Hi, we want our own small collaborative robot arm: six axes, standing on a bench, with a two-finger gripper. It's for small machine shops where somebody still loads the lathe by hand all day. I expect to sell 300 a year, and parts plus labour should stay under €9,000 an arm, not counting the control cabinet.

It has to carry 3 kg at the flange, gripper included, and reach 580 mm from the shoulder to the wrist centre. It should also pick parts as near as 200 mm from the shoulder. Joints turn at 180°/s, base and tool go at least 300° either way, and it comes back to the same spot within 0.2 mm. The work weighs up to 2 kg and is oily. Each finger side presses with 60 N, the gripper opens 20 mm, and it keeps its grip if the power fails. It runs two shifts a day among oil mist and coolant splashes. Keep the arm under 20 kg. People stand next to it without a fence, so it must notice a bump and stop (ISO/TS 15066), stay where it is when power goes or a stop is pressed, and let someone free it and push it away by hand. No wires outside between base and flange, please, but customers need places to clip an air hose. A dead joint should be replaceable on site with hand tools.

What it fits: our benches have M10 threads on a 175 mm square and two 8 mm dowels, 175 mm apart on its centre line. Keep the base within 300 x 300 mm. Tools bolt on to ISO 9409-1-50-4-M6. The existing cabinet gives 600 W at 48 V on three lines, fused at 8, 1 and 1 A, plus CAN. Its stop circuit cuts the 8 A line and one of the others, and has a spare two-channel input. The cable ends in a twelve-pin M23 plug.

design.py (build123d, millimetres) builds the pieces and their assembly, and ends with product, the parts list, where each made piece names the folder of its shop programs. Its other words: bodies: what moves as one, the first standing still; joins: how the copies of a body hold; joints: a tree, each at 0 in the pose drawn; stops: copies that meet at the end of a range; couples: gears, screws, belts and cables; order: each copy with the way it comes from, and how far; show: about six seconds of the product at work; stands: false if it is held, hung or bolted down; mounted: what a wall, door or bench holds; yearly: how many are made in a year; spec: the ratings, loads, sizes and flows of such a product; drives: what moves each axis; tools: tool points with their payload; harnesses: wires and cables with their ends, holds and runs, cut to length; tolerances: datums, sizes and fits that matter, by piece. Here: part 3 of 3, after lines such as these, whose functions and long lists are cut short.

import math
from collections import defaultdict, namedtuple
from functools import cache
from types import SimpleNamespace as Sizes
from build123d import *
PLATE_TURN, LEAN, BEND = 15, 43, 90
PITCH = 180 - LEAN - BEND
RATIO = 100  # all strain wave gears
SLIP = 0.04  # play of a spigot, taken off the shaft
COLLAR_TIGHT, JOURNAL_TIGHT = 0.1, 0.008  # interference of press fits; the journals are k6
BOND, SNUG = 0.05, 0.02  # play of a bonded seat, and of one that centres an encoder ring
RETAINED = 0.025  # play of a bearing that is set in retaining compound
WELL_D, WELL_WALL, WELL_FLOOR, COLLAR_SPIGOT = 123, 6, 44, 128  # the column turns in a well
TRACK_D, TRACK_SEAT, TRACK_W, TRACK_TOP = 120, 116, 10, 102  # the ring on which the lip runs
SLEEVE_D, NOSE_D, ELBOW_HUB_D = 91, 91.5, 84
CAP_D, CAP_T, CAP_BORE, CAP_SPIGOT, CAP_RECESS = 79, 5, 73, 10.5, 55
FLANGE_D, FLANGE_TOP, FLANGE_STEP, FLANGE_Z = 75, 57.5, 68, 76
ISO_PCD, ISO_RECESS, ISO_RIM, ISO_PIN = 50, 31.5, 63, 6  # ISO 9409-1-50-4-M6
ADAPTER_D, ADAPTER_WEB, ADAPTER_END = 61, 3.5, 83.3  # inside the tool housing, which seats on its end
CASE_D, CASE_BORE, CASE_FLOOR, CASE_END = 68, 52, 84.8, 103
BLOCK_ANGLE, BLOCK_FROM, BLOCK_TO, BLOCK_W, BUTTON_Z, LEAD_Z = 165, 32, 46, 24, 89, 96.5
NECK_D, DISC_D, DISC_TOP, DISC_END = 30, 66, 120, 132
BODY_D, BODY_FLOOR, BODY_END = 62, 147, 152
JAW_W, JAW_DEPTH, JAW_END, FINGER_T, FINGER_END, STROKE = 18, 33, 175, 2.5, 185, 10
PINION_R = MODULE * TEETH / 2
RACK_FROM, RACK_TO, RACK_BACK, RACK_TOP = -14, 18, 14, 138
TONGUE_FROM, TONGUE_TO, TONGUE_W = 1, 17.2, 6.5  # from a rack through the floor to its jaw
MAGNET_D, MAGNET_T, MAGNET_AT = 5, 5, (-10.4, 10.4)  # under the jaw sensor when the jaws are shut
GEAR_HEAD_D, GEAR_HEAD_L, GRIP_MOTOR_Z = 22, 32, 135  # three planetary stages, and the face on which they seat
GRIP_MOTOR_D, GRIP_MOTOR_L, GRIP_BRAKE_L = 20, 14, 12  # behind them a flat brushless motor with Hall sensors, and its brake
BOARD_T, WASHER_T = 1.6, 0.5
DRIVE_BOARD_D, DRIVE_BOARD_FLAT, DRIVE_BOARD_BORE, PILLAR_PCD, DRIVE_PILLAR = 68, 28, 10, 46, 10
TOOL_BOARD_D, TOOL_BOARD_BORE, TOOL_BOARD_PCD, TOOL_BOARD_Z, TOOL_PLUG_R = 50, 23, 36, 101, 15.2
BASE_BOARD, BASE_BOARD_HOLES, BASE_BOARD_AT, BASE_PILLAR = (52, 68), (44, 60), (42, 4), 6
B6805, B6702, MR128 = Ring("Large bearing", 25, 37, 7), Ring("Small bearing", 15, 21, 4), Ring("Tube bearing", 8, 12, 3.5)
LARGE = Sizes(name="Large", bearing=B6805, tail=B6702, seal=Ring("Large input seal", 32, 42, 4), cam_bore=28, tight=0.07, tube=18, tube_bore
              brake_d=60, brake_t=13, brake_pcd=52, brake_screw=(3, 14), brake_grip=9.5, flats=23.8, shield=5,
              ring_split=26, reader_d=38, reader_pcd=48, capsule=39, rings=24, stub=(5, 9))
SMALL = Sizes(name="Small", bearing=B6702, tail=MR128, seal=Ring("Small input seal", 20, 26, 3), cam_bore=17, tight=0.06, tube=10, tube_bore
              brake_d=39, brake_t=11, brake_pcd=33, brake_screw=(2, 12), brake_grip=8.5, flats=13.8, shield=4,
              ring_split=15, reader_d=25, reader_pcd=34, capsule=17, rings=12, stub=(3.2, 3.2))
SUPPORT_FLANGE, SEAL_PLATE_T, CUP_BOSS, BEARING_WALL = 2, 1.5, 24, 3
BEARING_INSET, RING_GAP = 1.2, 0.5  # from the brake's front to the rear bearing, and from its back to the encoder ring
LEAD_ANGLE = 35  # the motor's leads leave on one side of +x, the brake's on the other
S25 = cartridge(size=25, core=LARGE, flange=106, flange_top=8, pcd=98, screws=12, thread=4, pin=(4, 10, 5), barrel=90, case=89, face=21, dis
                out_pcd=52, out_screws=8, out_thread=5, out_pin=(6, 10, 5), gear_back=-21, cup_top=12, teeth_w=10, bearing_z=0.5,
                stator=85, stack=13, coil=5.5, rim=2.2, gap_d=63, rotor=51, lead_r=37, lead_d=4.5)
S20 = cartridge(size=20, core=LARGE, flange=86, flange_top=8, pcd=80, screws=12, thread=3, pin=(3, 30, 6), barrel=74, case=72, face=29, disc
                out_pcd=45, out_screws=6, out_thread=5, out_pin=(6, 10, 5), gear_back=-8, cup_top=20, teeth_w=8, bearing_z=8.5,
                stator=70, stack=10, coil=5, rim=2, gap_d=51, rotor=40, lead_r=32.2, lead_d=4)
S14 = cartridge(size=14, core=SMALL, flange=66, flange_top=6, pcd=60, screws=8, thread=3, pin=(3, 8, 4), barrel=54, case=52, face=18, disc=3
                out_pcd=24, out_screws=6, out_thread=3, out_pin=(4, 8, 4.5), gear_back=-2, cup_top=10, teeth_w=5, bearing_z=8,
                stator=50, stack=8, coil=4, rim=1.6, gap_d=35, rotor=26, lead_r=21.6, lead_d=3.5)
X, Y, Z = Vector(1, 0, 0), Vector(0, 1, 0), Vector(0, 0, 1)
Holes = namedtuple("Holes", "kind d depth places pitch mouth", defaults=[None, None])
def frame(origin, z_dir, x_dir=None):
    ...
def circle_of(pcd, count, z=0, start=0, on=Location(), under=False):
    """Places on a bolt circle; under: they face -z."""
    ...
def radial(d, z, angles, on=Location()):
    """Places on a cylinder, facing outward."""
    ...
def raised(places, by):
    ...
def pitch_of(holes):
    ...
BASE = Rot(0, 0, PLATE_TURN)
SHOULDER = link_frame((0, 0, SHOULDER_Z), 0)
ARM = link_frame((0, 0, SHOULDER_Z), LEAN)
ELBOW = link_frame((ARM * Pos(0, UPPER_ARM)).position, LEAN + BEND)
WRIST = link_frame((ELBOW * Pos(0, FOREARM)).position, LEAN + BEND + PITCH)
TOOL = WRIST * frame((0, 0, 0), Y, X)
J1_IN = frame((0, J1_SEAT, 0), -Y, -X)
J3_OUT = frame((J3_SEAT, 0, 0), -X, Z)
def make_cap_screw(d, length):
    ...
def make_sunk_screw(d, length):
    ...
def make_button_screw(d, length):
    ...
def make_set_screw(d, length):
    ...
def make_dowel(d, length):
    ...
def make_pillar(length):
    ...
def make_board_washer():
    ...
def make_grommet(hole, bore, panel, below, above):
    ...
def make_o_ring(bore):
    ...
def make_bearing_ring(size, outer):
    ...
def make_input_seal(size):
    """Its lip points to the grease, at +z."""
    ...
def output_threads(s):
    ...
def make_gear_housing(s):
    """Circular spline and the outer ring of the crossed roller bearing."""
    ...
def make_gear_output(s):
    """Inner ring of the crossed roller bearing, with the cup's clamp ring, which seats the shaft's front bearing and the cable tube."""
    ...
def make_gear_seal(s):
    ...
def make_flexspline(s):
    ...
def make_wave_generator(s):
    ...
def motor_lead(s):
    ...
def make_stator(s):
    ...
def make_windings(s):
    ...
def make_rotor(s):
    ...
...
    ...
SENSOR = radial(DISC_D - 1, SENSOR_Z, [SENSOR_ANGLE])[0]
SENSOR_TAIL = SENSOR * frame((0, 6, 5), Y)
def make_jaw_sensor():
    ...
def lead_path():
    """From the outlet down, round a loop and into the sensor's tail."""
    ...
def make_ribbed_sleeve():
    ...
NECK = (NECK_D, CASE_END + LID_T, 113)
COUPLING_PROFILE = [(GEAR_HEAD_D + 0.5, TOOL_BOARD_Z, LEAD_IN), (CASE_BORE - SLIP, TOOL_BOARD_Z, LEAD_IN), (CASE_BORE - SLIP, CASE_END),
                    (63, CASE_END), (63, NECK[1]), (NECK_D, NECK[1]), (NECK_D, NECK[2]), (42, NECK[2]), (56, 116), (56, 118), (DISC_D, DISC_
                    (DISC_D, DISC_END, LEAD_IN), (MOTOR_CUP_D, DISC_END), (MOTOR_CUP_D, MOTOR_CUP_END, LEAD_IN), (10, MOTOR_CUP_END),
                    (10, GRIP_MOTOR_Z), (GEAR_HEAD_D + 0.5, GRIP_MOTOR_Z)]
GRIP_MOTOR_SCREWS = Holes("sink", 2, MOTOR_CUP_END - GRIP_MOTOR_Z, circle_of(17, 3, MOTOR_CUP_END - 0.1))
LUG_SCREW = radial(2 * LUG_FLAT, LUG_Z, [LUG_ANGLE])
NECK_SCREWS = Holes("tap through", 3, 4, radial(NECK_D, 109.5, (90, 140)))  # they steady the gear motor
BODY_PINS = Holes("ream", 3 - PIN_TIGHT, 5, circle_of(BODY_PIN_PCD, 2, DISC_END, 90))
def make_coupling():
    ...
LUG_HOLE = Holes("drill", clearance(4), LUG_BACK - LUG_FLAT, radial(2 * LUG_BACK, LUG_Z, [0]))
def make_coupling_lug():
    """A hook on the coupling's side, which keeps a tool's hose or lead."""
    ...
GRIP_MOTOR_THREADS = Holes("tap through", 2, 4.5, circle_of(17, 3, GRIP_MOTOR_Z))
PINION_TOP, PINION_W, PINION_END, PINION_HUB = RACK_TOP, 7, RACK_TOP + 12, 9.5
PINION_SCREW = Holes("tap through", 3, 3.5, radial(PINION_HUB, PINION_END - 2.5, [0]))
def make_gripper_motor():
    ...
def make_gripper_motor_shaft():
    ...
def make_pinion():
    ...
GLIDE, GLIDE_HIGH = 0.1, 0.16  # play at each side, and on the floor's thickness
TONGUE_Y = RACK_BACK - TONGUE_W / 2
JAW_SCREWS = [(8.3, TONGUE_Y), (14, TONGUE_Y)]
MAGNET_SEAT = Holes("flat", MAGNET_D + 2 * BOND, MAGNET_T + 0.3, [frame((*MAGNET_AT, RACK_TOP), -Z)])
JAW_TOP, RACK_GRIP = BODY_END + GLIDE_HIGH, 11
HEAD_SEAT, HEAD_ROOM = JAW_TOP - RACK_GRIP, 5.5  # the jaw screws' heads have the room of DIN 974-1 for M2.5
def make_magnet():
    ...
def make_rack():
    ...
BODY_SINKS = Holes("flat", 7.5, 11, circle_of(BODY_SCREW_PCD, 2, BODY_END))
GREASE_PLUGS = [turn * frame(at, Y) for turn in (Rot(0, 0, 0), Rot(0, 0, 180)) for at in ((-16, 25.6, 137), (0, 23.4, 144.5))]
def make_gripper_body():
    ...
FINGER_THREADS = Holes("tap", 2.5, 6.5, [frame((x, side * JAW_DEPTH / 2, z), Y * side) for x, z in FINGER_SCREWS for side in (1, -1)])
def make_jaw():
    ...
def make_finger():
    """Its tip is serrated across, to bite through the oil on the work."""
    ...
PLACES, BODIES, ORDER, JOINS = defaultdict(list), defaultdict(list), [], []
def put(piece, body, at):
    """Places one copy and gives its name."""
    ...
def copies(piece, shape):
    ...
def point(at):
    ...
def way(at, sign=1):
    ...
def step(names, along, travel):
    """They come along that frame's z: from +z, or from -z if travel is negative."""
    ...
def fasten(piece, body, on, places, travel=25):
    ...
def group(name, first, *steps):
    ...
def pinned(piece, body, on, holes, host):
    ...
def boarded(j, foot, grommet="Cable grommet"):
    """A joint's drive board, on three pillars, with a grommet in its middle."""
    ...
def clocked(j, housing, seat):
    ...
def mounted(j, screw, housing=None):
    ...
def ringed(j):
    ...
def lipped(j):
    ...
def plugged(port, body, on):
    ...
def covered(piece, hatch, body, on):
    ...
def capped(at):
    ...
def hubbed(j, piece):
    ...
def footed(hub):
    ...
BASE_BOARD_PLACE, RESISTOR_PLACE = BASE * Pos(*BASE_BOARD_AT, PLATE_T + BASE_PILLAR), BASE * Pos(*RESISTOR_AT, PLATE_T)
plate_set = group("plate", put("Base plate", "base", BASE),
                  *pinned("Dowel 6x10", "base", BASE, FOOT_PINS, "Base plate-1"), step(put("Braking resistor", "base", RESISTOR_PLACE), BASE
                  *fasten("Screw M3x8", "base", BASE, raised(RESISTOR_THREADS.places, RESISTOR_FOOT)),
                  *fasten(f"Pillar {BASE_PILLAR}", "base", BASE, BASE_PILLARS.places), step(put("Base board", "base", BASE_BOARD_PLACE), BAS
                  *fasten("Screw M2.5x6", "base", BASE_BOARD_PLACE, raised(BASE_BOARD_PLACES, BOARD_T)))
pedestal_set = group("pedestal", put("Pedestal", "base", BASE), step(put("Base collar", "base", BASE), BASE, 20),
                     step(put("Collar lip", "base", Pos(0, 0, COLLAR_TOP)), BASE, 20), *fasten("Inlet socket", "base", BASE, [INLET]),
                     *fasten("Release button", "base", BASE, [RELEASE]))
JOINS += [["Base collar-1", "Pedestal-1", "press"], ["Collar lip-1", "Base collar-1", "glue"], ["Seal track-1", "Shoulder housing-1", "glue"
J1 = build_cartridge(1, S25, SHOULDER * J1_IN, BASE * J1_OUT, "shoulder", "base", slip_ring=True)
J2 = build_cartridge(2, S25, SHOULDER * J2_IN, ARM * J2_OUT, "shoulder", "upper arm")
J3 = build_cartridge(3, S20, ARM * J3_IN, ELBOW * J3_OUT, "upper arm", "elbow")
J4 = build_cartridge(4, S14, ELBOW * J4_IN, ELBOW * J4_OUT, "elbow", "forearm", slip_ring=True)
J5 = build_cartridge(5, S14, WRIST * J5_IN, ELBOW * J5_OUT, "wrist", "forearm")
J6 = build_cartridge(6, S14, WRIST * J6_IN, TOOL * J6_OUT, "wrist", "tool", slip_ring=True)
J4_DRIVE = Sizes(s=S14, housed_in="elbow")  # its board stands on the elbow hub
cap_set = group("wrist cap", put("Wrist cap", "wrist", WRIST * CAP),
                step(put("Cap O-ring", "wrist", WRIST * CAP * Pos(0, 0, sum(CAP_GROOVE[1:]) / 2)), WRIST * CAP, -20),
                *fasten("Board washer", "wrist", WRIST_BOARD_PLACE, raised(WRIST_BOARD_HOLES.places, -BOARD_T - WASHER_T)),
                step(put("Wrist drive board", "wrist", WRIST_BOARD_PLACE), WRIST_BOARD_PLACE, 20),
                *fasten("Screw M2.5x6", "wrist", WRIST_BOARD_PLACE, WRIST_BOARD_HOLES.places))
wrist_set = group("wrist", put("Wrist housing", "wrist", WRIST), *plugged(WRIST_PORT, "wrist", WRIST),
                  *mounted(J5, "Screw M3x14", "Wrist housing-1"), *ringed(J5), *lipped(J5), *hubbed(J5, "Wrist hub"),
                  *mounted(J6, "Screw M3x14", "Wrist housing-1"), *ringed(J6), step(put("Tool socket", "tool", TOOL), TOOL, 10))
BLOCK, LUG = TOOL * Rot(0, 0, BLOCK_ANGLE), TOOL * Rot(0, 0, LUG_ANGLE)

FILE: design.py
TOOL_BOARD_PLACE = TOOL * Pos(0, 0, TOOL_BOARD_Z - WASHER_T) * Rot(180, 0, 0)
coupling_set = group(
    "coupling", put("Gripper coupling", "tool", TOOL), step([put("Gripper motor", "tool", TOOL), put("Gripper motor shaft", "pinion", TOOL)], TOOL, -60),
    *fasten("Sunk screw M2x6", "tool", TOOL, GRIP_MOTOR_SCREWS.places), step(put("Pinion", "pinion", TOOL), TOOL, 25),
    *fasten("Set screw M3x3", "pinion", TOOL, raised(PINION_SCREW.places, 4.5 - PINION_HUB / 2)),
    *fasten("Set screw M3x3", "tool", TOOL, raised(NECK_SCREWS.places, 3 - (NECK_D - GEAR_HEAD_D) / 2)),
    *pinned("Dowel 3x8", "tool", TOOL, BODY_PINS, "Gripper coupling-1"),
    *fasten("Board washer", "tool", TOOL_BOARD_PLACE, raised(TOOL_BOARD_HOLES.places, -BOARD_T - WASHER_T)),
    step(put("Tool board", "tool", TOOL_BOARD_PLACE), TOOL, -20), *fasten("Screw M2.5x6", "tool", TOOL_BOARD_PLACE, TOOL_BOARD_HOLES.places),
    *fasten("Jaw sensor", "tool", TOOL, [SENSOR]), step(put("Coupling lug", "tool", LUG), TOOL * LUG_SCREW[0], 20),
    *fasten("Screw M4x16", "tool", LUG, LUG_HOLE.places))
jaw_steps = []
for jaw, side in (("right jaw", TOOL), ("left jaw", TOOL * Rot(0, 0, 180))):
    fingers = [side * Plane.XZ.offset(y).location for y in (JAW_DEPTH / 2, -JAW_DEPTH / 2 - FINGER_T)]
    jaw_steps += [step(put("Rack", jaw, side), TOOL, -30), step(put("Jaw", jaw, side), TOOL, 30),
                  *fasten("Screw M2.5x16", jaw, side, [frame((x, y, HEAD_SEAT), -Z) for x, y in JAW_SCREWS], 30),
                  *[step(put("Finger", jaw, at), at, travel) for at, travel in zip(fingers, (20, -20))],
                  *fasten("Button screw M2.5x8", jaw, side, raised(FINGER_THREADS.places, FINGER_T))]
JOINS += [["Ribbed sleeve-1", "Lead outlet-1", "glue"], ["Ribbed sleeve-1", "Jaw sensor-1", "glue"], ["Jaw magnet-1", "Rack-1", "glue"],
          ["Lead bush-1", "Tool housing-1", "glue"], ["Lead bush-2", "Connector block-1", "glue"],
          ["Tool socket-1", J6.output, "glue"], ["Tool plug-1", "Tool housing-1", "glue"], ["Pinion-1", "Gripper motor shaft-1", "glue"]]
hand_set = group("hand", put("Gripper body", "tool", TOOL), *fasten("Screw plug M2.5x3", "tool", TOOL, GREASE_PLUGS), *jaw_steps,
                 *fasten("Jaw magnet", "right jaw", TOOL, raised(MAGNET_SEAT.places, -MAGNET_SEAT.depth)))
gripper_set = group(
    "gripper", put("Tool housing", "tool", TOOL), step(put("Tool plug", "tool", TOOL), TOOL, -15),
    *fasten("Lead bush", "tool", TOOL, CASE_HOLES[-1].places), step(put("Connector block", "tool", BLOCK), BLOCK * Rot(0, 90, 0), 20),
    *fasten("Guide button", "tool", BLOCK, [frame((BLOCK_TO, 0, BUTTON_Z), X)]), *fasten("Lead bush", "tool", BLOCK, BLOCK_HOLES[-1].places),
    step(put("Lead outlet", "tool", BLOCK), BLOCK * OUTLET_SCREWS.places[0], 20), *fasten("Screw M2.5x6", "tool", BLOCK, raised(OUTLET_SCREWS.places, 1.5)),
    step(coupling_set, TOOL, 50), *fasten("Screw M2.5x8", "tool", TOOL, circle_of(LID_PCD, 4, NECK[1]), 40),
    step(hand_set, TOOL, 30), *fasten("Screw M4x30", "tool", TOOL, raised(BODY_SINKS.places, -BODY_SINKS.depth), 50),
    {"put": [put("Ribbed sleeve", "tool", TOOL)], "in_place": "threaded"})  # on the sensor's lead, and bent into its loop

# The arm, from the shoulder down to the plate and then out to the tool
front_set = group("forearm front", put("Forearm front", "forearm", ELBOW), *pinned("Dowel 4x10", "forearm", ELBOW, PAD_PINS, "Forearm front-1"),
                  *pinned("Dowel 3x8", "forearm", ELBOW, SEAM_PINS, "Forearm front-1"))
ORDER += [
    {"put": [put("Shoulder housing", "shoulder", SHOULDER)]}, *plugged(SHOULDER_PORT, "shoulder", SHOULDER), step(put("Seal track", "shoulder", Location()), BASE, -40),
    *mounted(J1, "Screw M4x16", "Shoulder housing-1"), *mounted(J2, "Screw M4x16", "Shoulder housing-1"), *ringed(J2),
    step(pedestal_set, BASE, -70), *fasten("Screw M5x14", "base", BASE, J1_SCREWS.places, 50),
    step(plate_set, BASE, -50), *fasten("Screw M8x20", "base", BASE, raised(FOOT_SINKS.places, -FOOT_SINKS.depth), 35),
    step(put("Upper arm", "upper arm", ARM), J2.at, 40), *fasten("Screw M5x14", "upper arm", ARM, J2_SCREWS, 75), *plugged(ARM_PORT, "upper arm", ARM),
    *clocked(J3, "Upper arm-1", ARM * ARM_TOP), step(put("Elbow sleeve", "upper arm", J3.at), J3.at, 40), *mounted(J3, "Screw M3x35"),
    step(put("Elbow hub", "elbow", ELBOW * J3_OUT), J3.at, 30), *fasten("Screw M5x14", "elbow", ELBOW * J3_OUT, ELBOW_HUB_HOLES[0].places),
    *boarded(J4_DRIVE, ELBOW * J3_OUT * Pos(0, 0, HUB_END)),
    step(put("Joint ring J3", "elbow", J3.out), J3.at, 50), step(put("Elbow housing", "elbow", ELBOW), J3.at, 50),
    *[{**screw, "aside": {"Joint ring J3-1": [14, 0, 0]}} for screw in fasten("Sunk screw M4x8", "elbow", ELBOW, NOSE_SCREWS.places, 14)],
    *fasten("Sunk screw M2x4", "elbow", J3.out, RING_HOLES[3].places),
    *plugged(ELBOW_PORT, "elbow", ELBOW), *mounted(J4, "Screw M3x14", "Elbow housing-1"), *ringed(J4), *lipped(J4), *hubbed(J4, "Forearm hub"),
    step(front_set, ELBOW, -60), *footed(FOREARM_HUB), step(wrist_set, ELBOW, 70), *footed(WRIST_HUB),
    step(put("Forearm back", "forearm", ELBOW), ELBOW, 60), *fasten("Screw M3x12", "forearm", ELBOW, [Pos(x, y, SHELL_GRIP) for x, y in SHELL_SCREWS], 45),
    step(put("Tool flange", "tool", TOOL), TOOL, 25), *fasten("Button screw M3x6", "tool", TOOL, raised(J6_SINKS.places, -J6_SINKS.depth)),
    *pinned("Dowel 6x10", "tool", TOOL, FLANGE_PIN, "Tool flange-1"),
    step(cap_set, WRIST * CAP, 50), *fasten("Sunk screw M3x8", "wrist", WRIST, CAP_SCREWS.places),
    *covered("Shoulder cover", SHOULDER_HATCH, "shoulder", SHOULDER), *covered("Arm root cover", ROOT_HATCH, "upper arm", ARM),
    *covered("Arm top cover", TOP_HATCH, "upper arm", ARM), *covered("Elbow cover", ELBOW_HATCH, "elbow", ELBOW),
    step(put("Tool adapter", "tool", TOOL), TOOL, 20), *fasten("Button screw M6x12", "tool", TOOL, ADAPTER_SCREWS.places),
    step(gripper_set, TOOL, 30), *fasten("Sunk screw M3x12", "tool", TOOL, CASE_SCREWS.places), *[capped(BASE * at) for at in ANCHORS]]

# ================================================================ wiring
# Supply. The cabinet's 600 W unit feeds three rails of 48 V extra-low voltage, each behind a fuse in the cabinet's front.
#   +48V, 8 A fuse, behind the stop's contactors: only the motor bridges; up to 6 A without end and 10 A for seconds. 3.5 A beyond the elbow.
#   +48V_SAFE, 1 A fuse, behind the stop's safety relay: only the brake coils and the gate drivers; 0.25 A. No bridge can feed it.
#   +48V_AUX, 1 A fuse, on in a stop: controllers and encoders (each board makes 3.3 V), and the tool's switch.
#   They run with ground and a twisted pair for CAN from Inlet socket and Base board through the joints' bores, from board to board.
#   As far as the elbow's fuse, the drive rail and ground each have two wires and two contacts of 5 A: 10 A, which is all that the three fuses pass.
#   J1, J4 and J6 pass the bus by slip rings: at J1 the drive rail has 8 rings (16 A) and ground 10 (20 A), at J4 4 each.
#   At J2, J3 and J5 fine-stranded wires lie loose along the axis between two holds, laid straight at the middle of the range.
# Stop. The stop button opens contactors and relay. The gates lose their supply and the springs apply all six brakes, whatever a controller does.
#   Nothing in the arm joins one rail to another.
# Release. The Release button's two contacts run straight to pins 9 to 12 of the inlet, as a two-channel input of the cabinet's safety relay.
#   While it is held and no stop button is down, the drives carry the arm's weight and give way to a hand. A contact that stays shut blocks the next start.
# J1 to J4. Motor on its board's plug J3, both encoders on J4, brake on J5. J6 and J5: on the Wrist drive board's J3 to J5, and J6 to J8.
#   A brake (0.5 A fuse) is pulled in with 0.15 A for 0.1 s, and held at 40% of that: 1.1 W.
# Motor amps, rms, at rated and at peak torque: J1 and J2 5.2 and 12.6, J3 2.9 and 6.8, J4 to J6 1.2 and 3.4. A peak lasts under a second.
# Tool. The flange's four rings carry an RS-485 link of their own and 48 V behind a switch that limits at 0.5 A, and is off in a short or with no tool on.
#   Gripper motor with Hall sensors and brake on the Tool board's J2, Guide button on J3, Jaw sensor on J4. The brake keeps the grip, with the motor off.
HARNESSES = []
WRIST_BOARD, TOOL_BOARD, THREADED = "Wrist drive board-1", "Tool board-1", {"fitted_in_place": True}
CAN_PAIR, FINE_PAIR = (0.14, 1.75), (0.08, 1.4)  # mm2 and diameter of two fine-stranded wires on a lay of 20 mm, without a jacket


def spots(on, *places):
    return [point(on * Pos(at)) for at in places]


def plug(board, ref, **more):
    return {"board": board, "ref": f"J{ref}", **more}


def lead(on, at, pitch=0.9, by="lead"):
    return {"on": on, "by": by, "at": point(at), "out": way(at), "row": way(at * Rot(-90, 0, 0)), "pitch": pitch}


def harness(name, after, start, via, end, wires, cover=None, covered_to="b", taken=0, **holds):
    """wires: net, size and colour, amps; they go pin to pin. taken: how many of the end's pins another harness has."""
    route = ["a", *via, "b"]
    cut = route.index(covered_to)
    HARNESSES.append({"name": name, "after": after, "ends": {"a": start, "b": end}, "holds": holds,
                      "runs": [{"via": route[:cut + 1], **({"cover": cover} if cover else {})}, *([] if covered_to == "b" else [{"via": route[cut:]}])],
                      "wires": [[net, f"a.{k}", f"b.{taken + k}", f"{size} PTFE", amps] for k, (net, size, amps) in enumerate(wires, 1)]})


def bus(name, after, start, via, end, amps, pins=(8, 8), plus="+48V", pair=CAN_PAIR, cover=None, **holds):
    """pins: how many each end has. The rails come first and the CAN pair last; between two ends of eight, drive rail and ground go twice."""
    ways, awg = (2, 20) if min(pins) == 8 else (1, 22)
    heavy = [(plus, f"AWG{awg} flex red", amps / ways), ("GND", f"AWG{awg} flex black", (amps + 0.65) / ways)]
    thin = [("+48V_SAFE", f"AWG{awg + 4} flex orange", 0.25), ("+48V_AUX", f"AWG{awg + 4} flex brown", 0.4)]
    harness(name, after, start, via, end, heavy + thin + heavy * (ways - 1), cover, **holds)
    cores = [[net, *[str(count - back) for count in pins], colour, 0.05] for net, back, colour in (("CAN_H", 1, "yellow"), ("CAN_L", 0, "green"))]
    HARNESSES[-1]["cables"] = [{"kind": f"2x{pair[0]} twisted pair, flex PTFE, robot cable", "d": pair[1], "from": "a", "to": "b", "cores": cores}]


def tool_bus(name, after, start, via, end):
    harness(name, after, start, via, end, [("+48V_TOOL", "AWG28 red", 0.3), ("GND", "AWG28 black", 0.3), ("TOOL_A", "AWG28 yellow", 0.05),
                                           ("TOOL_B", "AWG28 green", 0.05)], "twisted")


def fine(*nets, amps=0.05):
    return [(net, f"AWG28 {colour}", amps) for net, colour in zip(nets, ("red", "black", "white", "blue", "grey", "violet", "orange", "brown", "yellow", "green"))]


def gripped(j, sign):
    return {"by": j.grommet, "at": point(j.grommet_at * Pos(0, 0, 0.7)), "along": way(j.grommet_at, sign)}


def stub_lead(j):
    return lead(j.stub, j.at * Pos(0, 0, j.s.tube_end - j.s.core.stub[1]) * Rot(180, 0, 0), 0.5)


def capsule_lead(j):
    return lead(j.capsule, j.out * Pos(0, 0, j.s.tube_end + j.s.core.capsule), 0.5)


def tied(to, bridge, after):
    return {"tie": to, "at": point(bridge * Pos(-1.6, 0)), "along": way(bridge * Rot(-90, 0, 0)), "after": after}


def joint_leads(j, after, board, first, motor, encoder, brake):
    """The leads that come with a joint's motor, encoders and brake, each with its free length and way."""
    s, axis, label = j.s, str(j.n) * (j.n > 4), f"a sleeve marked J{j.n}"
    awg, amps = (20, 5.2) if s.core is LARGE else (22, 1.5)
    harness(f"J{j.n} motor", after, lead(j.windings, j.at * motor_lead(s), 1.4), motor, plug(board, first, keyed=label, **THREADED),
            [(f"PHASE_{phase}{axis}", f"AWG{awg} {colour}", amps) for phase, colour in zip("UVW", ("brown", "black", "grey"))])
    harness(f"J{j.n} encoders", after, lead(j.reader, *radial(s.core.reader_d, s.brake_back - 6.2, [0], j.at)), encoder, plug(board, first + 1, keyed=label),
            fine("+3V3", "GND", "SCK", "MISO", f"CS_MOTOR{axis}", f"CS_OUTPUT{axis}"), "twisted")
    harness(f"J{j.n} brake", after, lead(j.brake, *radial(s.core.brake_d, s.brake_back + 3, [-LEAD_ANGLE], j.at)), brake, plug(board, first + 2, keyed=label),
            fine(f"+48V_BRAKE{axis}", f"BRAKE{axis}", amps=0.06))


for j in (J1, J2, J3):
    joint_leads(j, j.board, j.board, 3, motor=[60, *spots(j.board_at, (31.5, -16, 1), (31, -13, 20))],
                encoder=[55, *spots(j.board_at, (31, -1, 1), (26, -2.2, 13), (17, -3, 17))], brake=[40, *spots(j.board_at, (29.5, 21, 1), (25, 21, 14))])
joint_leads(J4, J4.group, J4_DRIVE.board, 3, motor=[130, *spots(ELBOW, (-20, 60, 18))], encoder=[110, *spots(ELBOW, (-31, 78, 20), (-24, 30, 12))],
            brake=[140, *spots(ELBOW, (-48, 85, 18), (-45, 40, 14), (-24, -8, 18))])
joint_leads(J5, wrist_set, WRIST_BOARD, 6, motor=[100, *spots(WRIST, (-22, -14, 22), (-14, 10, 26), (4, 6, 27))],
            encoder=[85, *spots(WRIST, (-16, -26, 2), (-8, -24, 18), (2, -10, 18), (8, -14, 8))],
            brake=[100, *spots(WRIST, (-20, -22, -22), (-6, -27, -14), (0, -31, 2), (8, -25, 18))])
joint_leads(J6, wrist_set, WRIST_BOARD, 3, motor=[100, *spots(WRIST, (14, 13, -22), (-12, 8, -27), (-16, -8, -27), (2, -12, -23))],
            encoder=[85, *spots(WRIST, (18, 2, -8), (8, 0, -19), (-6, -5, -18), (-4, -16, -13), (8, -16, -8))],
            brake=[110, *spots(WRIST, (14, 4, 16), (-8, -2, 12), (-8, -8, -14), (6, -21, -19))])

bus("Inlet", pedestal_set, lead("Inlet socket-1", BASE * INLET * Pos(0, 3, -18) * Rot(180, 0, 90), 2, "solder"), [80, *spots(BASE, (8, 56, 26), (30, 64, 26))],
    plug("Base board-1", 1), 6, cover="twisted")
harness("Release button", pedestal_set, lead("Release button-1", BASE * RELEASE * Pos(0, 0, -20) * Rot(180, 0, 90), 1.5), [55, *spots(BASE, (-14, 56, 36))],
        lead("Inlet socket-1", BASE * INLET * Pos(0, -4, -18) * Rot(180, 0, 90), 2, "solder"), fine("TEST_1", "RELEASE_1", "TEST_2", "RELEASE_2"), "twisted",
        taken=8)
HARNESSES.append({
    "name": "Braking resistor", "after": "Base board-1", "holds": {"fork": {"at": point(BASE * Pos(-12, 24, 20)), "along": way(BASE * Rot(0, -90, 0))}},
    "ends": {"a": plug("Base board-1", 3, out=way(BASE * Rot(0, -90, 0))),
             **{end: lead("Braking resistor-1", RESISTOR_PLACE * frame((0, side * RESISTOR_TAG, RESISTOR_TAG_Z), Y * side), by="solder")
                for end, side in (("b", 1), ("c", -1))}},
    "runs": [["a", 33, "fork"], ["fork", 55, *spots(BASE, (-34, 48, 20)), "b"], ["fork", 105, *spots(BASE, (-26, 0, 18), (-32, -48, 20)), "c"]],
    "wires": [["+48V", "a.1", "b.1", "AWG18 PTFE red", 1.5], ["DUMP", "a.2", "c.1", "AWG18 PTFE blue", 1.5]]})
bus("Base bus", pedestal_set, plug("Base board-1", 2, **THREADED), [182, *spots(BASE, (24, -58, 24), (-4, -44, 22), (-4, -14, 26), (0, 0, 50))],
    capsule_lead(J1), 6, cover="twisted")
bus("J1 bus", J1.grommet, stub_lead(J1), [44, *spots(J1.board_at, (1, 0, 24))], plug(J1.board, 2, **THREADED), 6)
bus("Shoulder bus", J1.group, plug(J1.board, 1), [100, *spots(SHOULDER, (-34, -40, 26), (-42, -16, 22))], plug(J2.board, 1), 5, cover="twisted")
arm_ties = {name: tied("Upper arm-1", ARM * at, J3.group) for name, at in zip(("root", "top"), ARM_BRIDGES)}
bus("Upper arm bus", J2.grommet, plug(J2.board, 2),
    [44, *spots(J2.board_at, (1, 0, 24)), "bore", 202, *spots(ARM, (95, 0, 0)), "root", 143, "top", 91, *spots(ARM, (122, 243, -5), (124, 254, -5), (139, 258, -5))],
    plug(J3.board, 1, after=J3.group, **THREADED), 3.5, bore=gripped(J2, -1), **arm_ties)
bus("Elbow bus", J4_DRIVE.grommet, plug(J3.board, 2), [43, *spots(J3.board_at, (1, 0, 22)), "bore", 110, "hub", 43, *spots(J4_DRIVE.board_at, (1, 0, 22))],
    plug(J4_DRIVE.board, 2, **THREADED), 2.5, (6, 6), "+48V_LINK", FINE_PAIR, bore=gripped(J3, -1), hub=gripped(J4_DRIVE, 1))
bus("J4 bus", J4.group, plug(J4_DRIVE.board, 1, **THREADED), [115, *spots(ELBOW, (-31, 10, 14), (-31, 60, 0))], stub_lead(J4), 2, (8, 6), cover="twisted")
# A braided sleeve keeps the forearm's bus from chafing on the casting, in both hubs and in the tube of J5
bus("Forearm bus", wrist_set, capsule_lead(J4),
    [130, *spots(J4.at, (0, 0, 24)), *spots(ELBOW, (-44, 166, -4), (-62, 186, -4)), "crank", 152, *spots(ELBOW, (-87, 255, -2), (-86, 283, 0)),
     *spots(J5.at, (0, 0, 20)), "bore", 80, *spots(WRIST, (4, 0, 10), (-4, -14, 8), (-2, -25, -5))], plug(WRIST_BOARD, 1, **THREADED), 2, (6, 6),
    cover="braid", covered_to="bore", crank=tied("Forearm front-1", ELBOW * FOREARM_BRIDGE, wrist_set), bore=gripped(J5, 1))
tool_bus("J6 bus", wrist_set, plug(WRIST_BOARD, 2, **THREADED), [74, *spots(WRIST, (2, -29, 6), (-10, -20, 0))], stub_lead(J6))
tool_bus("Flange bus", J6.group, capsule_lead(J6), [88], lead("Tool socket-1", TOOL * frame((0, 0, J6_FACE - 1), -Z, X), 1, "solder"))
tool_bus("Tool bus", "Tool plug-1", lead("Tool plug-1", *radial(CONTACT_STUB, TOWER_TOP + CONTACT_TAIL - 0.8, [90], TOOL), 1, "solder"),
         [66, *spots(TOOL, (0, 11.2, 79), (0, 11.2, 85), (3, 17, 92), (14, 12, 87))], plug(TOOL_BOARD, 1))

harness("Gripper motor", TOOL_BOARD, lead("Gripper motor-1", *radial(GRIP_MOTOR_D, 90, [250], TOOL), 0.4), [32], plug(TOOL_BOARD, 2),
        fine("MOTOR_U", "MOTOR_V", "MOTOR_W", "GND", "+3V3", "HALL_U", "HALL_V", "HALL_W", "+12V", "BRAKE", amps=0.7))
harness("Guide button", "Guide button-1", lead("Guide button-1", BLOCK * frame((BLOCK_TO - 20, 0, BUTTON_Z), -X, Z), 2), [58, *spots(TOOL, (-16, 12, 87), (4, 21, 87))],
        plug(TOOL_BOARD, 3, **THREADED), fine("GUIDE", "GND"))
# The sensor's one lead runs unbroken through the outlet; it is laid as two runs that meet there
harness("Outlet", "Lead outlet-1", lead("Lead outlet-1", BLOCK * frame((OUTLET_X, -BLOCK_W / 2, LEAD_Z), Y, X)),
        [55, *spots(BLOCK, (36, -1, LEAD_Z), (27, 0, LEAD_Z)), *spots(TOOL, (-22, -3, 88))], plug(TOOL_BOARD, 4, **THREADED), fine("+3V3", "GND", "JAW"), "sleeve")
harness("Jaw sensor", "Ribbed sleeve-1", lead("Lead outlet-1", BLOCK * Pos(OUTLET_X, OUTLET_Y, CASE_END), by="solder"),
        [68, *spots(TOOL, *lead_path().positions([0.2, 0.4, 0.6, 0.8]))], lead("Jaw sensor-1", TOOL * SENSOR_TAIL), fine("+3V3", "GND", "JAW"))

# ================================================================ pieces, joints and drives
PIECES = {}


def made(material, finish, *names):
    PIECES.update({name: {"folder": name.lower().replace(" ", "_"), "material": material, "finish": finish} for name in names})


def bought(name, sold_as, material, finish, grams, *tapped, stud=None):
    """tapped: its sets of threaded holes; stud: diameter, pitch and length of a thread below z = 0."""
    threads = [{"male": False, "d": h.d, "pitch": pitch_of(h), "from": point(at), "to": point(at * Pos(0, 0, -h.depth))} for h in tapped for at in h.places]
    threads += [{"male": True, "d": stud[0], "pitch": stud[1], "from": [0, 0, 0], "to": [0, 0, -stud[2]]}] if stud else []
    PIECES[name] = {"bought": sold_as, "material": material, "finish": finish, "grams": grams, **({"threads": threads} if threads else {})}


WHITE, SATIN, DARK = "white paint", "aluminium", "dark grey anodised aluminium"
made("aluminium A356", WHITE, "Shoulder housing", "Upper arm", "Elbow housing", "Forearm front", "Forearm back", "Wrist housing")
made("aluminium A356", SATIN, "Pedestal")
made("aluminium 6061-T6", WHITE, "Elbow sleeve")
made("aluminium 6061-T6", SATIN, "Base plate", "Anchor cap", "Base collar", "Wrist cap", "Joint ring J4", "Connector block", "Jaw", "Coupling lug",
     *[f"{piece} {s.size}" for s in (S25, S20, S14) for piece in ("Stator support", "Cable tube", "Seal plate")])
made("aluminium 6061-T6", "grey anodised aluminium", "Joint ring J2", "Joint ring J3", "Joint ring J5")
made("aluminium 6061-T6", DARK, "Seal track", "Joint ring J6", "Tool housing", "Gripper coupling", "Gripper body")
made("aluminium 7075-T6", SATIN, "Elbow hub", "Forearm hub", "Tool flange", "Tool adapter", *[f"Motor shaft {s.size}" for s in (S25, S20, S14)])
made("steel C45", "blackened steel", "Wrist hub")
made("stainless spring steel 301", "stainless steel", "Finger")  # hard rolled
made("alloy steel 42CrMo4", "steel", "Pinion", "Rack")
made("rubber NBR", "black rubber", "Collar lip", "Joint lip J4", "Joint lip J5")
made("resin", WHITE, "Shoulder cover", "Arm root cover", "Arm top cover", "Elbow cover")
made("FR4", "green", "Drive board", "Elbow drive board", "Wrist drive board", "Tool board", "Base board")

for s, gear, motor, gear_grams, motor_grams in (
        (S25, "hollow unit 25, 100 to 1, 67 N m, 157 at peak", "85 x 13, bore 51, 1.4 N m", (700, 320, 4, 70, 125), (164, 168, 118)),
        (S20, "hollow unit 20, 100 to 1, 40 N m, 82 at peak", "70 x 10, bore 40, 0.75 N m", (455, 215, 3, 42, 70), (89, 103, 68)),
        (S14, "flat hollow unit 14, 100 to 1, 7.7 N m mean, 19 at peak", "50 x 8, bore 26, 0.25 N m", (160, 70, 2, 12, 26), (40, 43, 31))):
    gear, motor = f"strain wave reducer, {gear}, with crossed roller bearing", f"frameless torque motor {motor}, 48 V"
    bought(f"Reducer housing {s.size}", gear, "alloy steel", "grey steel", gear_grams[0])
    bought(f"Crossed roller output {s.size}", gear, "bearing steel", "bright steel", gear_grams[1], output_threads(s))
    bought(f"Output seal {s.size}", gear, "rubber NBR", "black rubber", gear_grams[2])
    bought(f"Flexspline {s.size}", gear, "alloy steel", "bright steel", gear_grams[3])
    bought(f"Wave generator {s.size}", gear, "bearing steel", "bright steel", gear_grams[4])
    bought(f"Motor stator {s.size}", motor, "laminated silicon steel", "steel", motor_grams[0])
    bought(f"Motor windings {s.size}", motor, "copper, potted", "copper", motor_grams[1])
    bought(f"Motor rotor {s.size}", motor, "steel ring with neodymium magnets", "nickel", motor_grams[2])
for c, torque, amps, grams in ((LARGE, 1.2, 2, (175, 25, 14, 5, 5, 4, 6, 2)), (SMALL, 0.2, 1, (60, 9, 6, 2, 3, 1.2, 1.5, 0.5))):
    brake = f"spring-applied brake {torque} N m, 48 V, bore {c.bearing.bore} with two flats, {c.brake_d} x {c.brake_t}"
    encoder = f"dual absolute magnetic encoder kit {c.reader_d}, bore {c.tail.bore}, 19 bit, SPI, 3.3 V"
    capsule = f"capsule slip ring {c.tube_bore - 0.1:g} x {c.capsule}, {c.rings} rings of {amps} A, 60 V"
    bought(f"{c.name} brake", brake, "mild steel S235", "zinc steel", grams[0], *brake_threads(c))
    bought(f"{c.name} brake disc", brake, "steel hub, disc with linings", "black linings", grams[1])
    bought(f"{c.name} motor encoder ring", encoder, "stainless steel 430", "blackened steel", grams[2])
    bought(f"{c.name} output encoder ring", encoder, "stainless steel 430", "blackened steel", grams[3])
    bought(f"{c.name} encoder reader", encoder, "PBT-GF30", "black plastic", grams[4])
    bought(c.seal.name, "rotary shaft seal %g x %g x %g, without spring, NBR" % c.seal[1:], "rubber NBR", "black rubber", grams[5])
    bought(f"{c.name} slip ring", capsule, "PBT-GF30", "black plastic", grams[6])
    bought(f"{c.name} slip ring rotor", capsule, "PBT-GF30", "black plastic", grams[7])
for ring in ("inner", "outer"):
    PIECES[f"{B6805.name} {ring} ring"] = {"bought": "BEARING 6805"}  # sealed, 2RS
    bought(f"{B6702.name} {ring} ring", "ball bearing 6702-2RS, 15 x 21 x 4", "bearing steel", "steel", 1.7)
    bought(f"{MR128.name} {ring} ring", "ball bearing MR128-ZZ, 8 x 12 x 3.5", "bearing steel", "steel", 0.5)
for length in (BASE_PILLAR, DRIVE_PILLAR):
    bought(f"Pillar {length}", f"male-female hexagon standoff M2.5 x {length} + 4, 5 across flats, brass", "brass C360", "brass", round(0.17 * length, 1),
           Holes("tap", 2.5, 5, [Pos(0, 0, length)]), stud=(2.5, 0.45, 4))
GEAR_MOTOR = "planetary gear motor 22 x 58, 231 to 1, 23 rpm, 1.2 N m, flat brushless 12 V, 5 W, with Hall sensors and spring-applied brake"
bought("Gripper motor", GEAR_MOTOR, "steel", "zinc steel", 108, GRIP_MOTOR_THREADS)
bought("Gripper motor shaft", GEAR_MOTOR, "steel", "steel", 2)
bought("Inlet socket", "circular connector M23, 12 pins, panel, M20 x 1.5, 150 V, 8 A", "brass C360", "nickel", 55, stud=(20, 1.5, 18))
for button, poles in (("Guide button", "one pole"), ("Release button", "two poles")):
    bought(button, f"panel push button 8 mm, momentary, {poles}, long barrel, 48 V, 0.5 A", "stainless steel 303", "blackened steel", 9, stud=(8, 1, 20))
bought("Braking resistor", "wirewound resistor in an aluminium housing, 4.7 ohm, 50 W", "aluminium 6063-T6", "gold anodised aluminium", 32)
bought("Tool socket", "contact target 12 mm for spring pins, 4 rings, 60 V, 2 A", "PBT-GF30", "black plastic", 1)
bought("Tool plug", "spring-pin connector 12 mm, 4 pins, 60 V, 2 A", "PBT-GF30", "black plastic", 1.5)
bought("Lead outlet", "angled cable outlet with a two-hole flange, for a 4 mm sleeve", "zinc", "nickel", 5)
bought("Jaw sensor", "magnetic field sensor M5, angled, 3 wires, 3.3 V", "stainless steel 303", "black plastic", 4, stud=(5, 0.8, 8))
bought("Ribbed sleeve", "corrugated cable sleeve, bore 4", "TPU", "black rubber", 2)
bought("Cable grommet", "strain relief grommet, hole 10, panel 1.6, for 3 to 4 mm", "rubber EPDM", "black rubber", 0.5)
bought("Slip ring grommet", "strain relief grommet, hole 10, panel 1.6, for 5 mm", "rubber EPDM", "black rubber", 0.5)
bought("Reader grommet", "strain relief grommet, hole 5, panel 1, for 3 mm", "rubber EPDM", "black rubber", 0.1)
bought("Lead bush", "nylon spacer 4 x 3 x 5", "PA6", "white plastic", 0.03)
bought("Board washer", "nylon washer 2.7 x 6 x 0.5", "PA6", "white plastic", 0.02)
for kind, standard, sizes in (
        ("Screw", "ISO4762", "M2x6 M2x12 M2.5x6 M2.5x8 M2.5x16 M3x8 M3x12 M3x14 M3x35 M4x16 M4x30 M5x14 M5x25 M8x20"),
        ("Sunk screw", "ISO10642", "M2x4 M2x6 M3x8 M3x12 M4x8"), ("Button screw", "ISO7380", "M2.5x8 M3x6 M6x12"),
        ("Set screw", "ISO4026", "M3x3 M3x8 M4x6"), ("Screw plug", "ISO4026", "M2.5x3 M4x4"), ("Dowel", "ISO2338", "3x8 3x30 4x8 4x10 6x10")):
    PIECES.update({f"{kind} {size}": {"bought": f"{standard} {size}"} for size in sizes.split()})
PIECES["Cap O-ring"] = {"bought": "ORING 70x1.5"}
PIECES["Cover O-ring"] = {"bought": "ORING 66x1.5"}
PIECES["Anchor O-ring"] = {"bought": "ORING 19x1.5"}
PIECES["Jaw magnet"] = {"bought": f"MAGNET {MAGNET_D}x{MAGNET_T}"}

# Cartridge, name, the two links, axis, range from the pose as drawn, rated and peak torque in N m.
# The controller keeps the ranges, and keeps the arm off its own base and the table; there are no stops.
AXES = [(J1, "base turn", "base", "shoulder", [0, 0, 1], [-360, 360], 65, 157),
        (J2, "shoulder", "shoulder", "upper arm", [1, 0, 0], [-150 - LEAN, 150 - LEAN], 65, 157),
        (J3, "elbow", "upper arm", "elbow", [1, 0, 0], [-152 - BEND, 152 - BEND], 35, 82),
        (J4, "forearm roll", "elbow", "forearm", way(J4.at), [-360, 360], 7, 19),
        (J5, "wrist pitch", "forearm", "wrist", [1, 0, 0], [-124 - PITCH, 124 - PITCH], 7, 19),
        (J6, "tool roll", "wrist", "tool", way(J6.at), [-360, 360], 7, 19)]
JOINTS, COUPLES, DRIVES, STOPS = [], [], [], []
for j, name, on, moves, axis, span, rated, peak in AXES:
    JOINTS += [{"name": name, "type": "hinge", "on": on, "moves": moves, "at": point(j.at), "axis": axis, "range": span},
               {"name": f"J{j.n} rotor", "type": "hinge", "on": j.housed_in, "moves": f"J{j.n} rotor", "at": point(j.at), "axis": axis}]
    COUPLES.append({"follows": f"J{j.n} rotor", "drive": name, "ratio": -RATIO if j.housed_in == on else RATIO, "between": [j.cam, j.spline], "unit": True})
    DRIVES.append({"joint": name, "by": [j.stator, j.rotor], "rated": rated, "peak": peak, "speed": 180, "brake": True})
OPEN = round(math.degrees(STROKE / PINION_R), 1)
JOINTS.append({"name": "gripper", "type": "hinge", "on": "tool", "moves": "pinion", "at": point(TOOL * Pos(0, 0, GRIP_MOTOR_Z)), "axis": [0, 0, 1], "range": [0, OPEN]})
DRIVES.append({"joint": "gripper", "by": ["Gripper motor-1", "Gripper motor shaft-1"], "rated": 1.2, "peak": 1.5, "speed": 138, "brake": True})
for k, (jaw, sign) in enumerate((("right jaw", 1), ("left jaw", -1))):
    JOINTS.append({"name": jaw, "type": "slide", "on": "tool", "moves": jaw, "at": point(TOOL * Pos(0, sign * JAW_SCREWS[0][1], BODY_FLOOR)),
                   "axis": [sign, 0, 0], "range": [0, STROKE]})
    COUPLES.append({"follows": jaw, "drive": "gripper", "ratio": math.radians(PINION_R), "between": [f"Rack-{k + 1}", "Pinion-1"]})
    STOPS += [{"joint": jaw, "at": end, "between": [f"Rack-{k + 1}", "Gripper body-1"]} for end in (0, STROKE)]


def held(profile, size, *diameters, angle=10):
    """The seats of a turned outline that are held to a tolerance."""
    return [{"at": point(Rot(0, 0, angle) * Pos(a[0] / 2, 0, (a[1] + b[1]) / 2)), "size": size}
            for a, b in zip(profile, profile[1:]) if a[0] == b[0] and a[0] in diameters]


def bored(*sets, position=0.03):
    """The bores and pin holes among these sets."""
    return [{"at": point(at * Pos(0, 0, -1.2)), "d": holes.d, "size": "H7", **({"position": position} if holes.kind == "ream" else {})}
            for holes in sets if holes.kind in ("bore", "ream") for at in holes.places]


def placed(within, *faces):
    """Plane faces, each given by a point on it, that lie within so much of their place."""
    return [{"at": point(Pos(at)), "place": within} for at in faces]


def slide_faces(underside, play, *sides):
    """A point on each face that guides the racks on these sides: the floor, the face that lies on the jaw, and the tongue's two flanks."""
    x, low = (JAW_SCREWS[0][0] + JAW_SCREWS[1][0]) / 2, BODY_FLOOR + 2
    return [(RACK_FROM / 2, TONGUE_Y, BODY_FLOOR), (x, 0 if play else TONGUE_Y, underside),
            *[(side * x, side * y, low) for side in sides for y in (RACK_BACK + play, RACK_BACK - TONGUE_W - play)]]

SEATS = {"Base plate": bored(FOOT_PINS, TABLE_PINS),
         "Seal track": held(TRACK_PROFILE[-1:] + TRACK_PROFILE, "H8", TRACK_SEAT) + [{**seat, "ra": 0.8} for seat in held(TRACK_PROFILE, "h9", TRACK_D)],
         "Pedestal": held(PEDESTAL_PROFILE, "H7", COLLAR_SPIGOT, S25.disc) + bored(*PEDESTAL_HOLES),
         "Base collar": held(COLLAR_PROFILE, "js7", COLLAR_SPIGOT + COLLAR_TIGHT),
         "Shoulder housing": bored(*SHOULDER_HOLES) + [{"at": point(*radial(TRACK_SEAT - BOND, TRACK_W / 2 - COLUMN_FOOT, [10], J1_IN)), "size": "h8"}],
         "Upper arm": bored(*UPPER_ARM_HOLES, position=0.04), "Elbow housing": bored(*ELBOW_HOLES),
         "Elbow sleeve": held(SLEEVE_PROFILE[-1:] + SLEEVE_PROFILE, "H7", S20.barrel) + bored(*SLEEVE_HOLES),
         "Elbow hub": held(ELBOW_HUB_PROFILE, "H7", S20.disc) + held(ELBOW_HUB_PROFILE, "js7", ELBOW_HUB_D - SLIP) + bored(*ELBOW_HUB_HOLES),
         "Forearm hub": bored(*hub_holes(FOREARM_HUB)), "Wrist hub": bored(*hub_holes(WRIST_HUB)),
         "Forearm front": bored(*FOREARM_FRONT_HOLES), "Forearm back": bored(*FOREARM_BACK_HOLES),
         "Wrist housing": bored(*WRIST_HOLES), "Wrist cap": held(CAP_PROFILE, "js7", CAP_BORE - SLIP),
         "Tool flange": held(FLANGE_PROFILE, "H7", ISO_RECESS, S14.disc) + held(FLANGE_PROFILE, "h8", ISO_RIM) + bored(*FLANGE_HOLES),
         "Tool adapter": held(ADAPTER_PROFILE, "js7", ISO_RECESS - SLIP, ADAPTER_D - SLIP, angle=90) + bored(*ADAPTER_HOLES),
         "Tool housing": held(CASE_PROFILE + [(ADAPTER_D, FLANGE_Z), (ADAPTER_D, ADAPTER_END)], "H8", ADAPTER_D, CASE_BORE, angle=90),
         "Gripper coupling": held(COUPLING_PROFILE, "js7", CASE_BORE - SLIP),
         "Gripper body": placed(0.03, *slide_faces(BODY_END, GLIDE, 1, -1)),
         "Rack": placed(0.03, *slide_faces(JAW_TOP, 0, 1)), "Jaw": placed(0.03, (JAW_W / 2, 0, JAW_TOP)),
         **{f"Joint ring J{n}": held(profile[-1:] + profile, "H8", profile[0][0]) for n, profile in RING_PROFILES.items()}}
for s in (S25, S20, S14):
    c = s.core
    SEATS[f"Motor shaft {s.size}"] = (held(shaft_profile(s), "js6", c.flats - SNUG, c.bearing.bore + JOURNAL_TIGHT, c.cam_bore + c.tight)
                                      + held(shaft_profile(s), "js7", s.rotor - BOND) + held(shaft_profile(s), "JS7", c.tail.d + SNUG)
                                      + placed(0.05, *[(0, c.bearing.bore / 2 + 0.3, z) for z in (s.bearing_z, s.boss_top)], (0, c.flats / 2 + 0.3, s.brake_back - RING_GAP))
                                      + placed(SLIP / 2, *[(side * c.flats / 2, 0, s.rear - c.brake_t / 2) for side in (1, -1)]))
    SEATS[f"Stator support {s.size}"] = (held(support_profile(s)[-1:] + support_profile(s), "JS7", c.bearing.d + RETAINED, s.stator + BOND)
                                         + held(support_profile(s), "js7", s.barrel - SLIP) + bored(*support_holes(s))
                                         + placed(0.05, (0, s.stator / 2 + 2, SUPPORT_FLANGE), (0, s.boss_d / 2, s.rear)))
    SEATS[f"Cable tube {s.size}"] = held(tube_profile(s), "js6", c.tail.bore - SNUG) + held(tube_profile(s), "js7", c.tube)
    SEATS[f"Seal plate {s.size}"] = held(seal_plate_profile(s), "H8", c.seal.d) + held(seal_plate_profile(s), "js7", s.stator - 6 - BOND)

if __name__ == "__main__":
    assembly = Compound(children=[
        *copies("Base plate", make_base_plate()),  # Base plate
        *copies("Anchor cap", make_anchor_cap()),  # Anchor cap
        *copies("Anchor O-ring", make_o_ring(19)),  # Anchor O-ring
        *copies("Pedestal", make_pedestal()),  # Pedestal
        *copies("Base collar", make_collar()),  # Base collar
        *copies("Collar lip", make_collar_lip()),  # Collar lip
        *copies("Seal track", make_seal_track()),  # Seal track
        *copies("Inlet socket", make_inlet_socket()),  # Inlet socket
        *copies("Release button", make_push_button()),  # Release button
        *copies("Braking resistor", make_braking_resistor()),  # Braking resistor
        *copies("Shoulder housing", make_shoulder_housing()),  # Shoulder housing
        *copies("Shoulder cover", make_cover(SHOULDER_HATCH)),  # Shoulder cover
        *copies("Upper arm", make_upper_arm()),  # Upper arm
        *copies("Arm root cover", make_cover(ROOT_HATCH)),  # Arm root cover
        *copies("Arm top cover", make_cover(TOP_HATCH)),  # Arm top cover
        *copies("Elbow sleeve", make_elbow_sleeve()),  # Elbow sleeve
        *copies("Elbow hub", make_elbow_hub()),  # Elbow hub
        *copies("Elbow housing", make_elbow_housing()),  # Elbow housing
        *copies("Elbow cover", make_cover(ELBOW_HATCH)),  # Elbow cover
        *copies("Forearm front", make_forearm_half(-1)),  # Forearm front
        *copies("Forearm back", make_forearm_half(1)),  # Forearm back
        *copies("Forearm hub", make_hub(FOREARM_HUB)),  # Forearm hub
        *copies("Wrist hub", make_hub(WRIST_HUB)),  # Wrist hub
        *copies("Wrist housing", make_wrist_housing()),  # Wrist housing
        *copies("Wrist cap", make_wrist_cap()),  # Wrist cap
        *copies("Cap O-ring", make_o_ring(70)),  # Cap O-ring
        *copies("Cover O-ring", make_o_ring(66)),  # Cover O-ring
        *copies("Joint ring J2", make_joint_ring(2)),  # Joint ring J2
        *copies("Joint ring J3", make_joint_ring(3)),  # Joint ring J3
        *copies("Joint ring J4", make_joint_ring(4)),  # Joint ring J4
        *copies("Joint ring J5", make_joint_ring(5)),  # Joint ring J5
        *copies("Joint ring J6", make_joint_ring(6)),  # Joint ring J6
        *copies("Joint lip J4", make_joint_lip(4)),  # Joint lip J4
        *copies("Joint lip J5", make_joint_lip(5)),  # Joint lip J5
        *copies("Tool flange", make_tool_flange()),  # Tool flange
        *copies("Tool socket", make_tool_socket()),  # Tool socket
        *copies("Tool adapter", make_tool_adapter()),  # Tool adapter
        *copies("Tool plug", make_tool_plug()),  # Tool plug
        *copies("Tool housing", make_tool_housing()),  # Tool housing
        *copies("Connector block", make_connector_block()),  # Connector block
        *copies("Guide button", make_push_button()),  # Guide button
        *copies("Lead bush", make_lead_bush()),  # Lead bush
        *copies("Lead outlet", make_lead_outlet()),  # Lead outlet
        *copies("Ribbed sleeve", make_ribbed_sleeve()),  # Ribbed sleeve
        *copies("Jaw sensor", make_jaw_sensor()),  # Jaw sensor
        *copies("Coupling lug", make_coupling_lug()),  # Coupling lug
        *copies("Gripper motor", make_gripper_motor()),  # Gripper motor
        *copies("Gripper motor shaft", make_gripper_motor_shaft()),  # Gripper motor shaft
        *copies("Pinion", make_pinion()),  # Pinion
        *copies("Rack", make_rack()),  # Rack
        *copies("Jaw magnet", make_magnet()),  # Jaw magnet
        *copies("Gripper body", make_gripper_body()),  # Gripper body
        *copies("Jaw", make_jaw()),  # Jaw
        *copies("Finger", make_finger()),  # Finger
        *copies("Drive board", make_drive_board()),  # Drive board
        *copies("Elbow drive board", make_drive_board()),  # Elbow drive board
        *copies("Tool board", make_tool_board()),  # Tool board
        *copies("Base board", make_base_board()),  # Base board
        *copies("Cable grommet", make_grommet(DRIVE_BOARD_BORE, 3.6, BOARD_T, 1.2, 1.6)),  # Cable grommet
        *copies("Slip ring grommet", make_grommet(DRIVE_BOARD_BORE, 4.8, BOARD_T, 1.2, 1.6)),  # Slip ring grommet
        *copies("Reader grommet", make_grommet(READER_HOLE, 3, 1, 0.6, 1)),  # Reader grommet
        *copies("Board washer", make_board_washer()),  # Board washer
        *copies("Gripper coupling", make_coupling()),  # Gripper coupling
        *copies("Wrist drive board", make_wrist_board()),  # Wrist drive board
        *copies("Reducer housing 25", make_gear_housing(S25)),  # Reducer housing 25
        *copies("Crossed roller output 25", make_gear_output(S25)),  # Crossed roller output 25
        *copies("Output seal 25", make_gear_seal(S25)),  # Output seal 25
        *copies("Flexspline 25", make_flexspline(S25)),  # Flexspline 25
        *copies("Wave generator 25", make_wave_generator(S25)),  # Wave generator 25
        *copies("Motor stator 25", make_stator(S25)),  # Motor stator 25
        *copies("Motor windings 25", make_windings(S25)),  # Motor windings 25
        *copies("Motor rotor 25", make_rotor(S25)),  # Motor rotor 25
        *copies("Stator support 25", make_stator_support(S25)),  # Stator support 25
        *copies("Motor shaft 25", make_motor_shaft(S25)),  # Motor shaft 25
        *copies("Cable tube 25", make_cable_tube(S25)),  # Cable tube 25
        *copies("Seal plate 25", make_seal_plate(S25)),  # Seal plate 25
        *copies("Reducer housing 20", make_gear_housing(S20)),  # Reducer housing 20
        *copies("Crossed roller output 20", make_gear_output(S20)),  # Crossed roller output 20
        *copies("Output seal 20", make_gear_seal(S20)),  # Output seal 20
        *copies("Flexspline 20", make_flexspline(S20)),  # Flexspline 20
        *copies("Wave generator 20", make_wave_generator(S20)),  # Wave generator 20
        *copies("Motor stator 20", make_stator(S20)),  # Motor stator 20
        *copies("Motor windings 20", make_windings(S20)),  # Motor windings 20
        *copies("Motor rotor 20", make_rotor(S20)),  # Motor rotor 20
        *copies("Stator support 20", make_stator_support(S20)),  # Stator support 20
        *copies("Motor shaft 20", make_motor_shaft(S20)),  # Motor shaft 20
        *copies("Cable tube 20", make_cable_tube(S20)),  # Cable tube 20
        *copies("Seal plate 20", make_seal_plate(S20)),  # Seal plate 20
        *copies("Reducer housing 14", make_gear_housing(S14)),  # Reducer housing 14
        *copies("Crossed roller output 14", make_gear_output(S14)),  # Crossed roller output 14
        *copies("Output seal 14", make_gear_seal(S14)),  # Output seal 14
        *copies("Flexspline 14", make_flexspline(S14)),  # Flexspline 14
        *copies("Wave generator 14", make_wave_generator(S14)),  # Wave generator 14
        *copies("Motor stator 14", make_stator(S14)),  # Motor stator 14
        *copies("Motor windings 14", make_windings(S14)),  # Motor windings 14
        *copies("Motor rotor 14", make_rotor(S14)),  # Motor rotor 14
        *copies("Stator support 14", make_stator_support(S14)),  # Stator support 14
        *copies("Motor shaft 14", make_motor_shaft(S14)),  # Motor shaft 14
        *copies("Cable tube 14", make_cable_tube(S14)),  # Cable tube 14
        *copies("Seal plate 14", make_seal_plate(S14)),  # Seal plate 14
        *copies("Large bearing inner ring", make_bearing_ring(B6805, outer=False)),  # Large bearing inner ring
        *copies("Large bearing outer ring", make_bearing_ring(B6805, outer=True)),  # Large bearing outer ring
        *copies("Large brake", make_brake_body(LARGE)),  # Large brake
        *copies("Large brake disc", make_brake_disc(LARGE)),  # Large brake disc
        *copies("Large motor encoder ring", make_motor_encoder_ring(LARGE)),  # Large motor encoder ring
        *copies("Large output encoder ring", make_output_encoder_ring(LARGE)),  # Large output encoder ring
        *copies("Large encoder reader", make_encoder_reader(LARGE)),  # Large encoder reader
        *copies("Large input seal", make_input_seal(LARGE.seal)),  # Large input seal
        *copies("Large slip ring", make_slip_ring(LARGE)),  # Large slip ring
        *copies("Large slip ring rotor", make_slip_ring_rotor(LARGE)),  # Large slip ring rotor
        *copies("Small bearing inner ring", make_bearing_ring(B6702, outer=False)),  # Small bearing inner ring
        *copies("Small bearing outer ring", make_bearing_ring(B6702, outer=True)),  # Small bearing outer ring
        *copies("Tube bearing inner ring", make_bearing_ring(MR128, outer=False)),  # Tube bearing inner ring
        *copies("Tube bearing outer ring", make_bearing_ring(MR128, outer=True)),  # Tube bearing outer ring
        *copies("Small brake", make_brake_body(SMALL)),  # Small brake
        *copies("Small brake disc", make_brake_disc(SMALL)),  # Small brake disc
        *copies("Small motor encoder ring", make_motor_encoder_ring(SMALL)),  # Small motor encoder ring
        *copies("Small output encoder ring", make_output_encoder_ring(SMALL)),  # Small output encoder ring
        *copies("Small encoder reader", make_encoder_reader(SMALL)),  # Small encoder reader
        *copies("Small input seal", make_input_seal(SMALL.seal)),  # Small input seal
        *copies("Small slip ring", make_slip_ring(SMALL)),  # Small slip ring
        *copies("Small slip ring rotor", make_slip_ring_rotor(SMALL)),  # Small slip ring rotor
        *copies("Pillar 6", make_pillar(BASE_PILLAR)),  # Pillar 6
        *copies("Pillar 10", make_pillar(DRIVE_PILLAR)),  # Pillar 10
        *copies("Screw M2x6", make_cap_screw(2, 6)),  # Screw M2x6
        *copies("Screw M2x12", make_cap_screw(2, 12)),  # Screw M2x12
        *copies("Screw M2.5x6", make_cap_screw(2.5, 6)),  # Screw M2.5x6
        *copies("Screw M2.5x8", make_cap_screw(2.5, 8)),  # Screw M2.5x8
        *copies("Screw M2.5x16", make_cap_screw(2.5, 16)),  # Screw M2.5x16
        *copies("Screw M3x8", make_cap_screw(3, 8)),  # Screw M3x8
        *copies("Screw M3x12", make_cap_screw(3, 12)),  # Screw M3x12
        *copies("Screw M3x14", make_cap_screw(3, 14)),  # Screw M3x14
        *copies("Screw M3x35", make_cap_screw(3, 35)),  # Screw M3x35
        *copies("Screw M4x16", make_cap_screw(4, 16)),  # Screw M4x16
        *copies("Screw M4x30", make_cap_screw(4, 30)),  # Screw M4x30
        *copies("Screw M5x14", make_cap_screw(5, 14)),  # Screw M5x14
        *copies("Screw M5x25", make_cap_screw(5, 25)),  # Screw M5x25
        *copies("Screw M8x20", make_cap_screw(8, 20)),  # Screw M8x20
        *copies("Sunk screw M2x4", make_sunk_screw(2, 4)),  # Sunk screw M2x4
        *copies("Sunk screw M2x6", make_sunk_screw(2, 6)),  # Sunk screw M2x6
        *copies("Sunk screw M3x8", make_sunk_screw(3, 8)),  # Sunk screw M3x8
        *copies("Sunk screw M3x12", make_sunk_screw(3, 12)),  # Sunk screw M3x12
        *copies("Sunk screw M4x8", make_sunk_screw(4, 8)),  # Sunk screw M4x8
        *copies("Button screw M2.5x8", make_button_screw(2.5, 8)),  # Button screw M2.5x8
        *copies("Button screw M3x6", make_button_screw(3, 6)),  # Button screw M3x6
        *copies("Button screw M6x12", make_button_screw(6, 12)),  # Button screw M6x12
        *copies("Set screw M3x3", make_set_screw(3, 3)),  # Set screw M3x3
        *copies("Set screw M3x8", make_set_screw(3, 8)),  # Set screw M3x8
        *copies("Set screw M4x6", make_set_screw(4, 6)),  # Set screw M4x6
        *copies("Screw plug M2.5x3", make_set_screw(2.5, 3)),  # Screw plug M2.5x3
        *copies("Screw plug M4x4", make_set_screw(4, 4)),  # Screw plug M4x4
        *copies("Dowel 3x8", make_dowel(3, 8)),  # Dowel 3x8
        *copies("Dowel 3x30", make_dowel(3, 30)),  # Dowel 3x30
        *copies("Dowel 4x8", make_dowel(4, 8)),  # Dowel 4x8
        *copies("Dowel 4x10", make_dowel(4, 10)),  # Dowel 4x10
        *copies("Dowel 6x10", make_dowel(6, 10)),  # Dowel 6x10
    ])

product = {
    "name": "Six-axis collaborative robot arm with gripper",
    "yearly": 300,
    "pieces": PIECES,
    "bodies": dict(BODIES),
    "joins": JOINS,
    "joints": JOINTS,
    "stops": STOPS,
    "couples": COUPLES,
    "drives": DRIVES,
    "tools": [{"on": "Tool flange-1", "at": point(TOOL * Pos(0, 0, FLANGE_Z)), "payload_kg": 3}],  # the arm's rating at its flange
    "order": ORDER,
    "harnesses": HARNESSES,
    "tolerances": {piece: {"general": "ISO 2768-mK", "features": seats} for piece, seats in SEATS.items()},
    "stands": False,
    "mounted": ["Base plate-1"],
    # A rack pushes with 100 N, and a jaw presses with about 64 N after friction. Serrated fingers on oiled metal (friction 0.3) hold 38 N:
    # 1.7 times the 2.3 kg which the arm has left, and 1.3 times at its full speed.
    "spec": {"grams": 16600, "volts": 48, "watts": 600, "mates": [["Tool flange-1", "PCD 50"]],
             "work": [{"drive": "gripper", "by": "motor", "out": "right jaw", "travel": STROKE, "newtons": 60, "rated": 1200}]},
    "show": [
        {"move": {"gripper": OPEN, "shoulder": -14, "elbow": 6, "wrist pitch": 8}, "seconds": 0.8},
        {"move": {"shoulder": 4, "elbow": 0, "wrist pitch": -4}, "seconds": 0.7},
        {"move": {"gripper": 20}, "seconds": 0.6},
        {"move": {"shoulder": -35, "elbow": -10, "wrist pitch": 10, "base turn": 45, "forearm roll": 90}, "seconds": 1.2},
        {"move": {"shoulder": 12, "elbow": -20, "wrist pitch": 8, "base turn": 90, "forearm roll": 0, "tool roll": 180}, "seconds": 1.4},
        {"move": {"gripper": OPEN}, "seconds": 0.6},
        {"move": {"shoulder": 0, "elbow": 0, "wrist pitch": 0, "base turn": 0, "tool roll": 0, "gripper": 0}, "seconds": 1.4}],
}
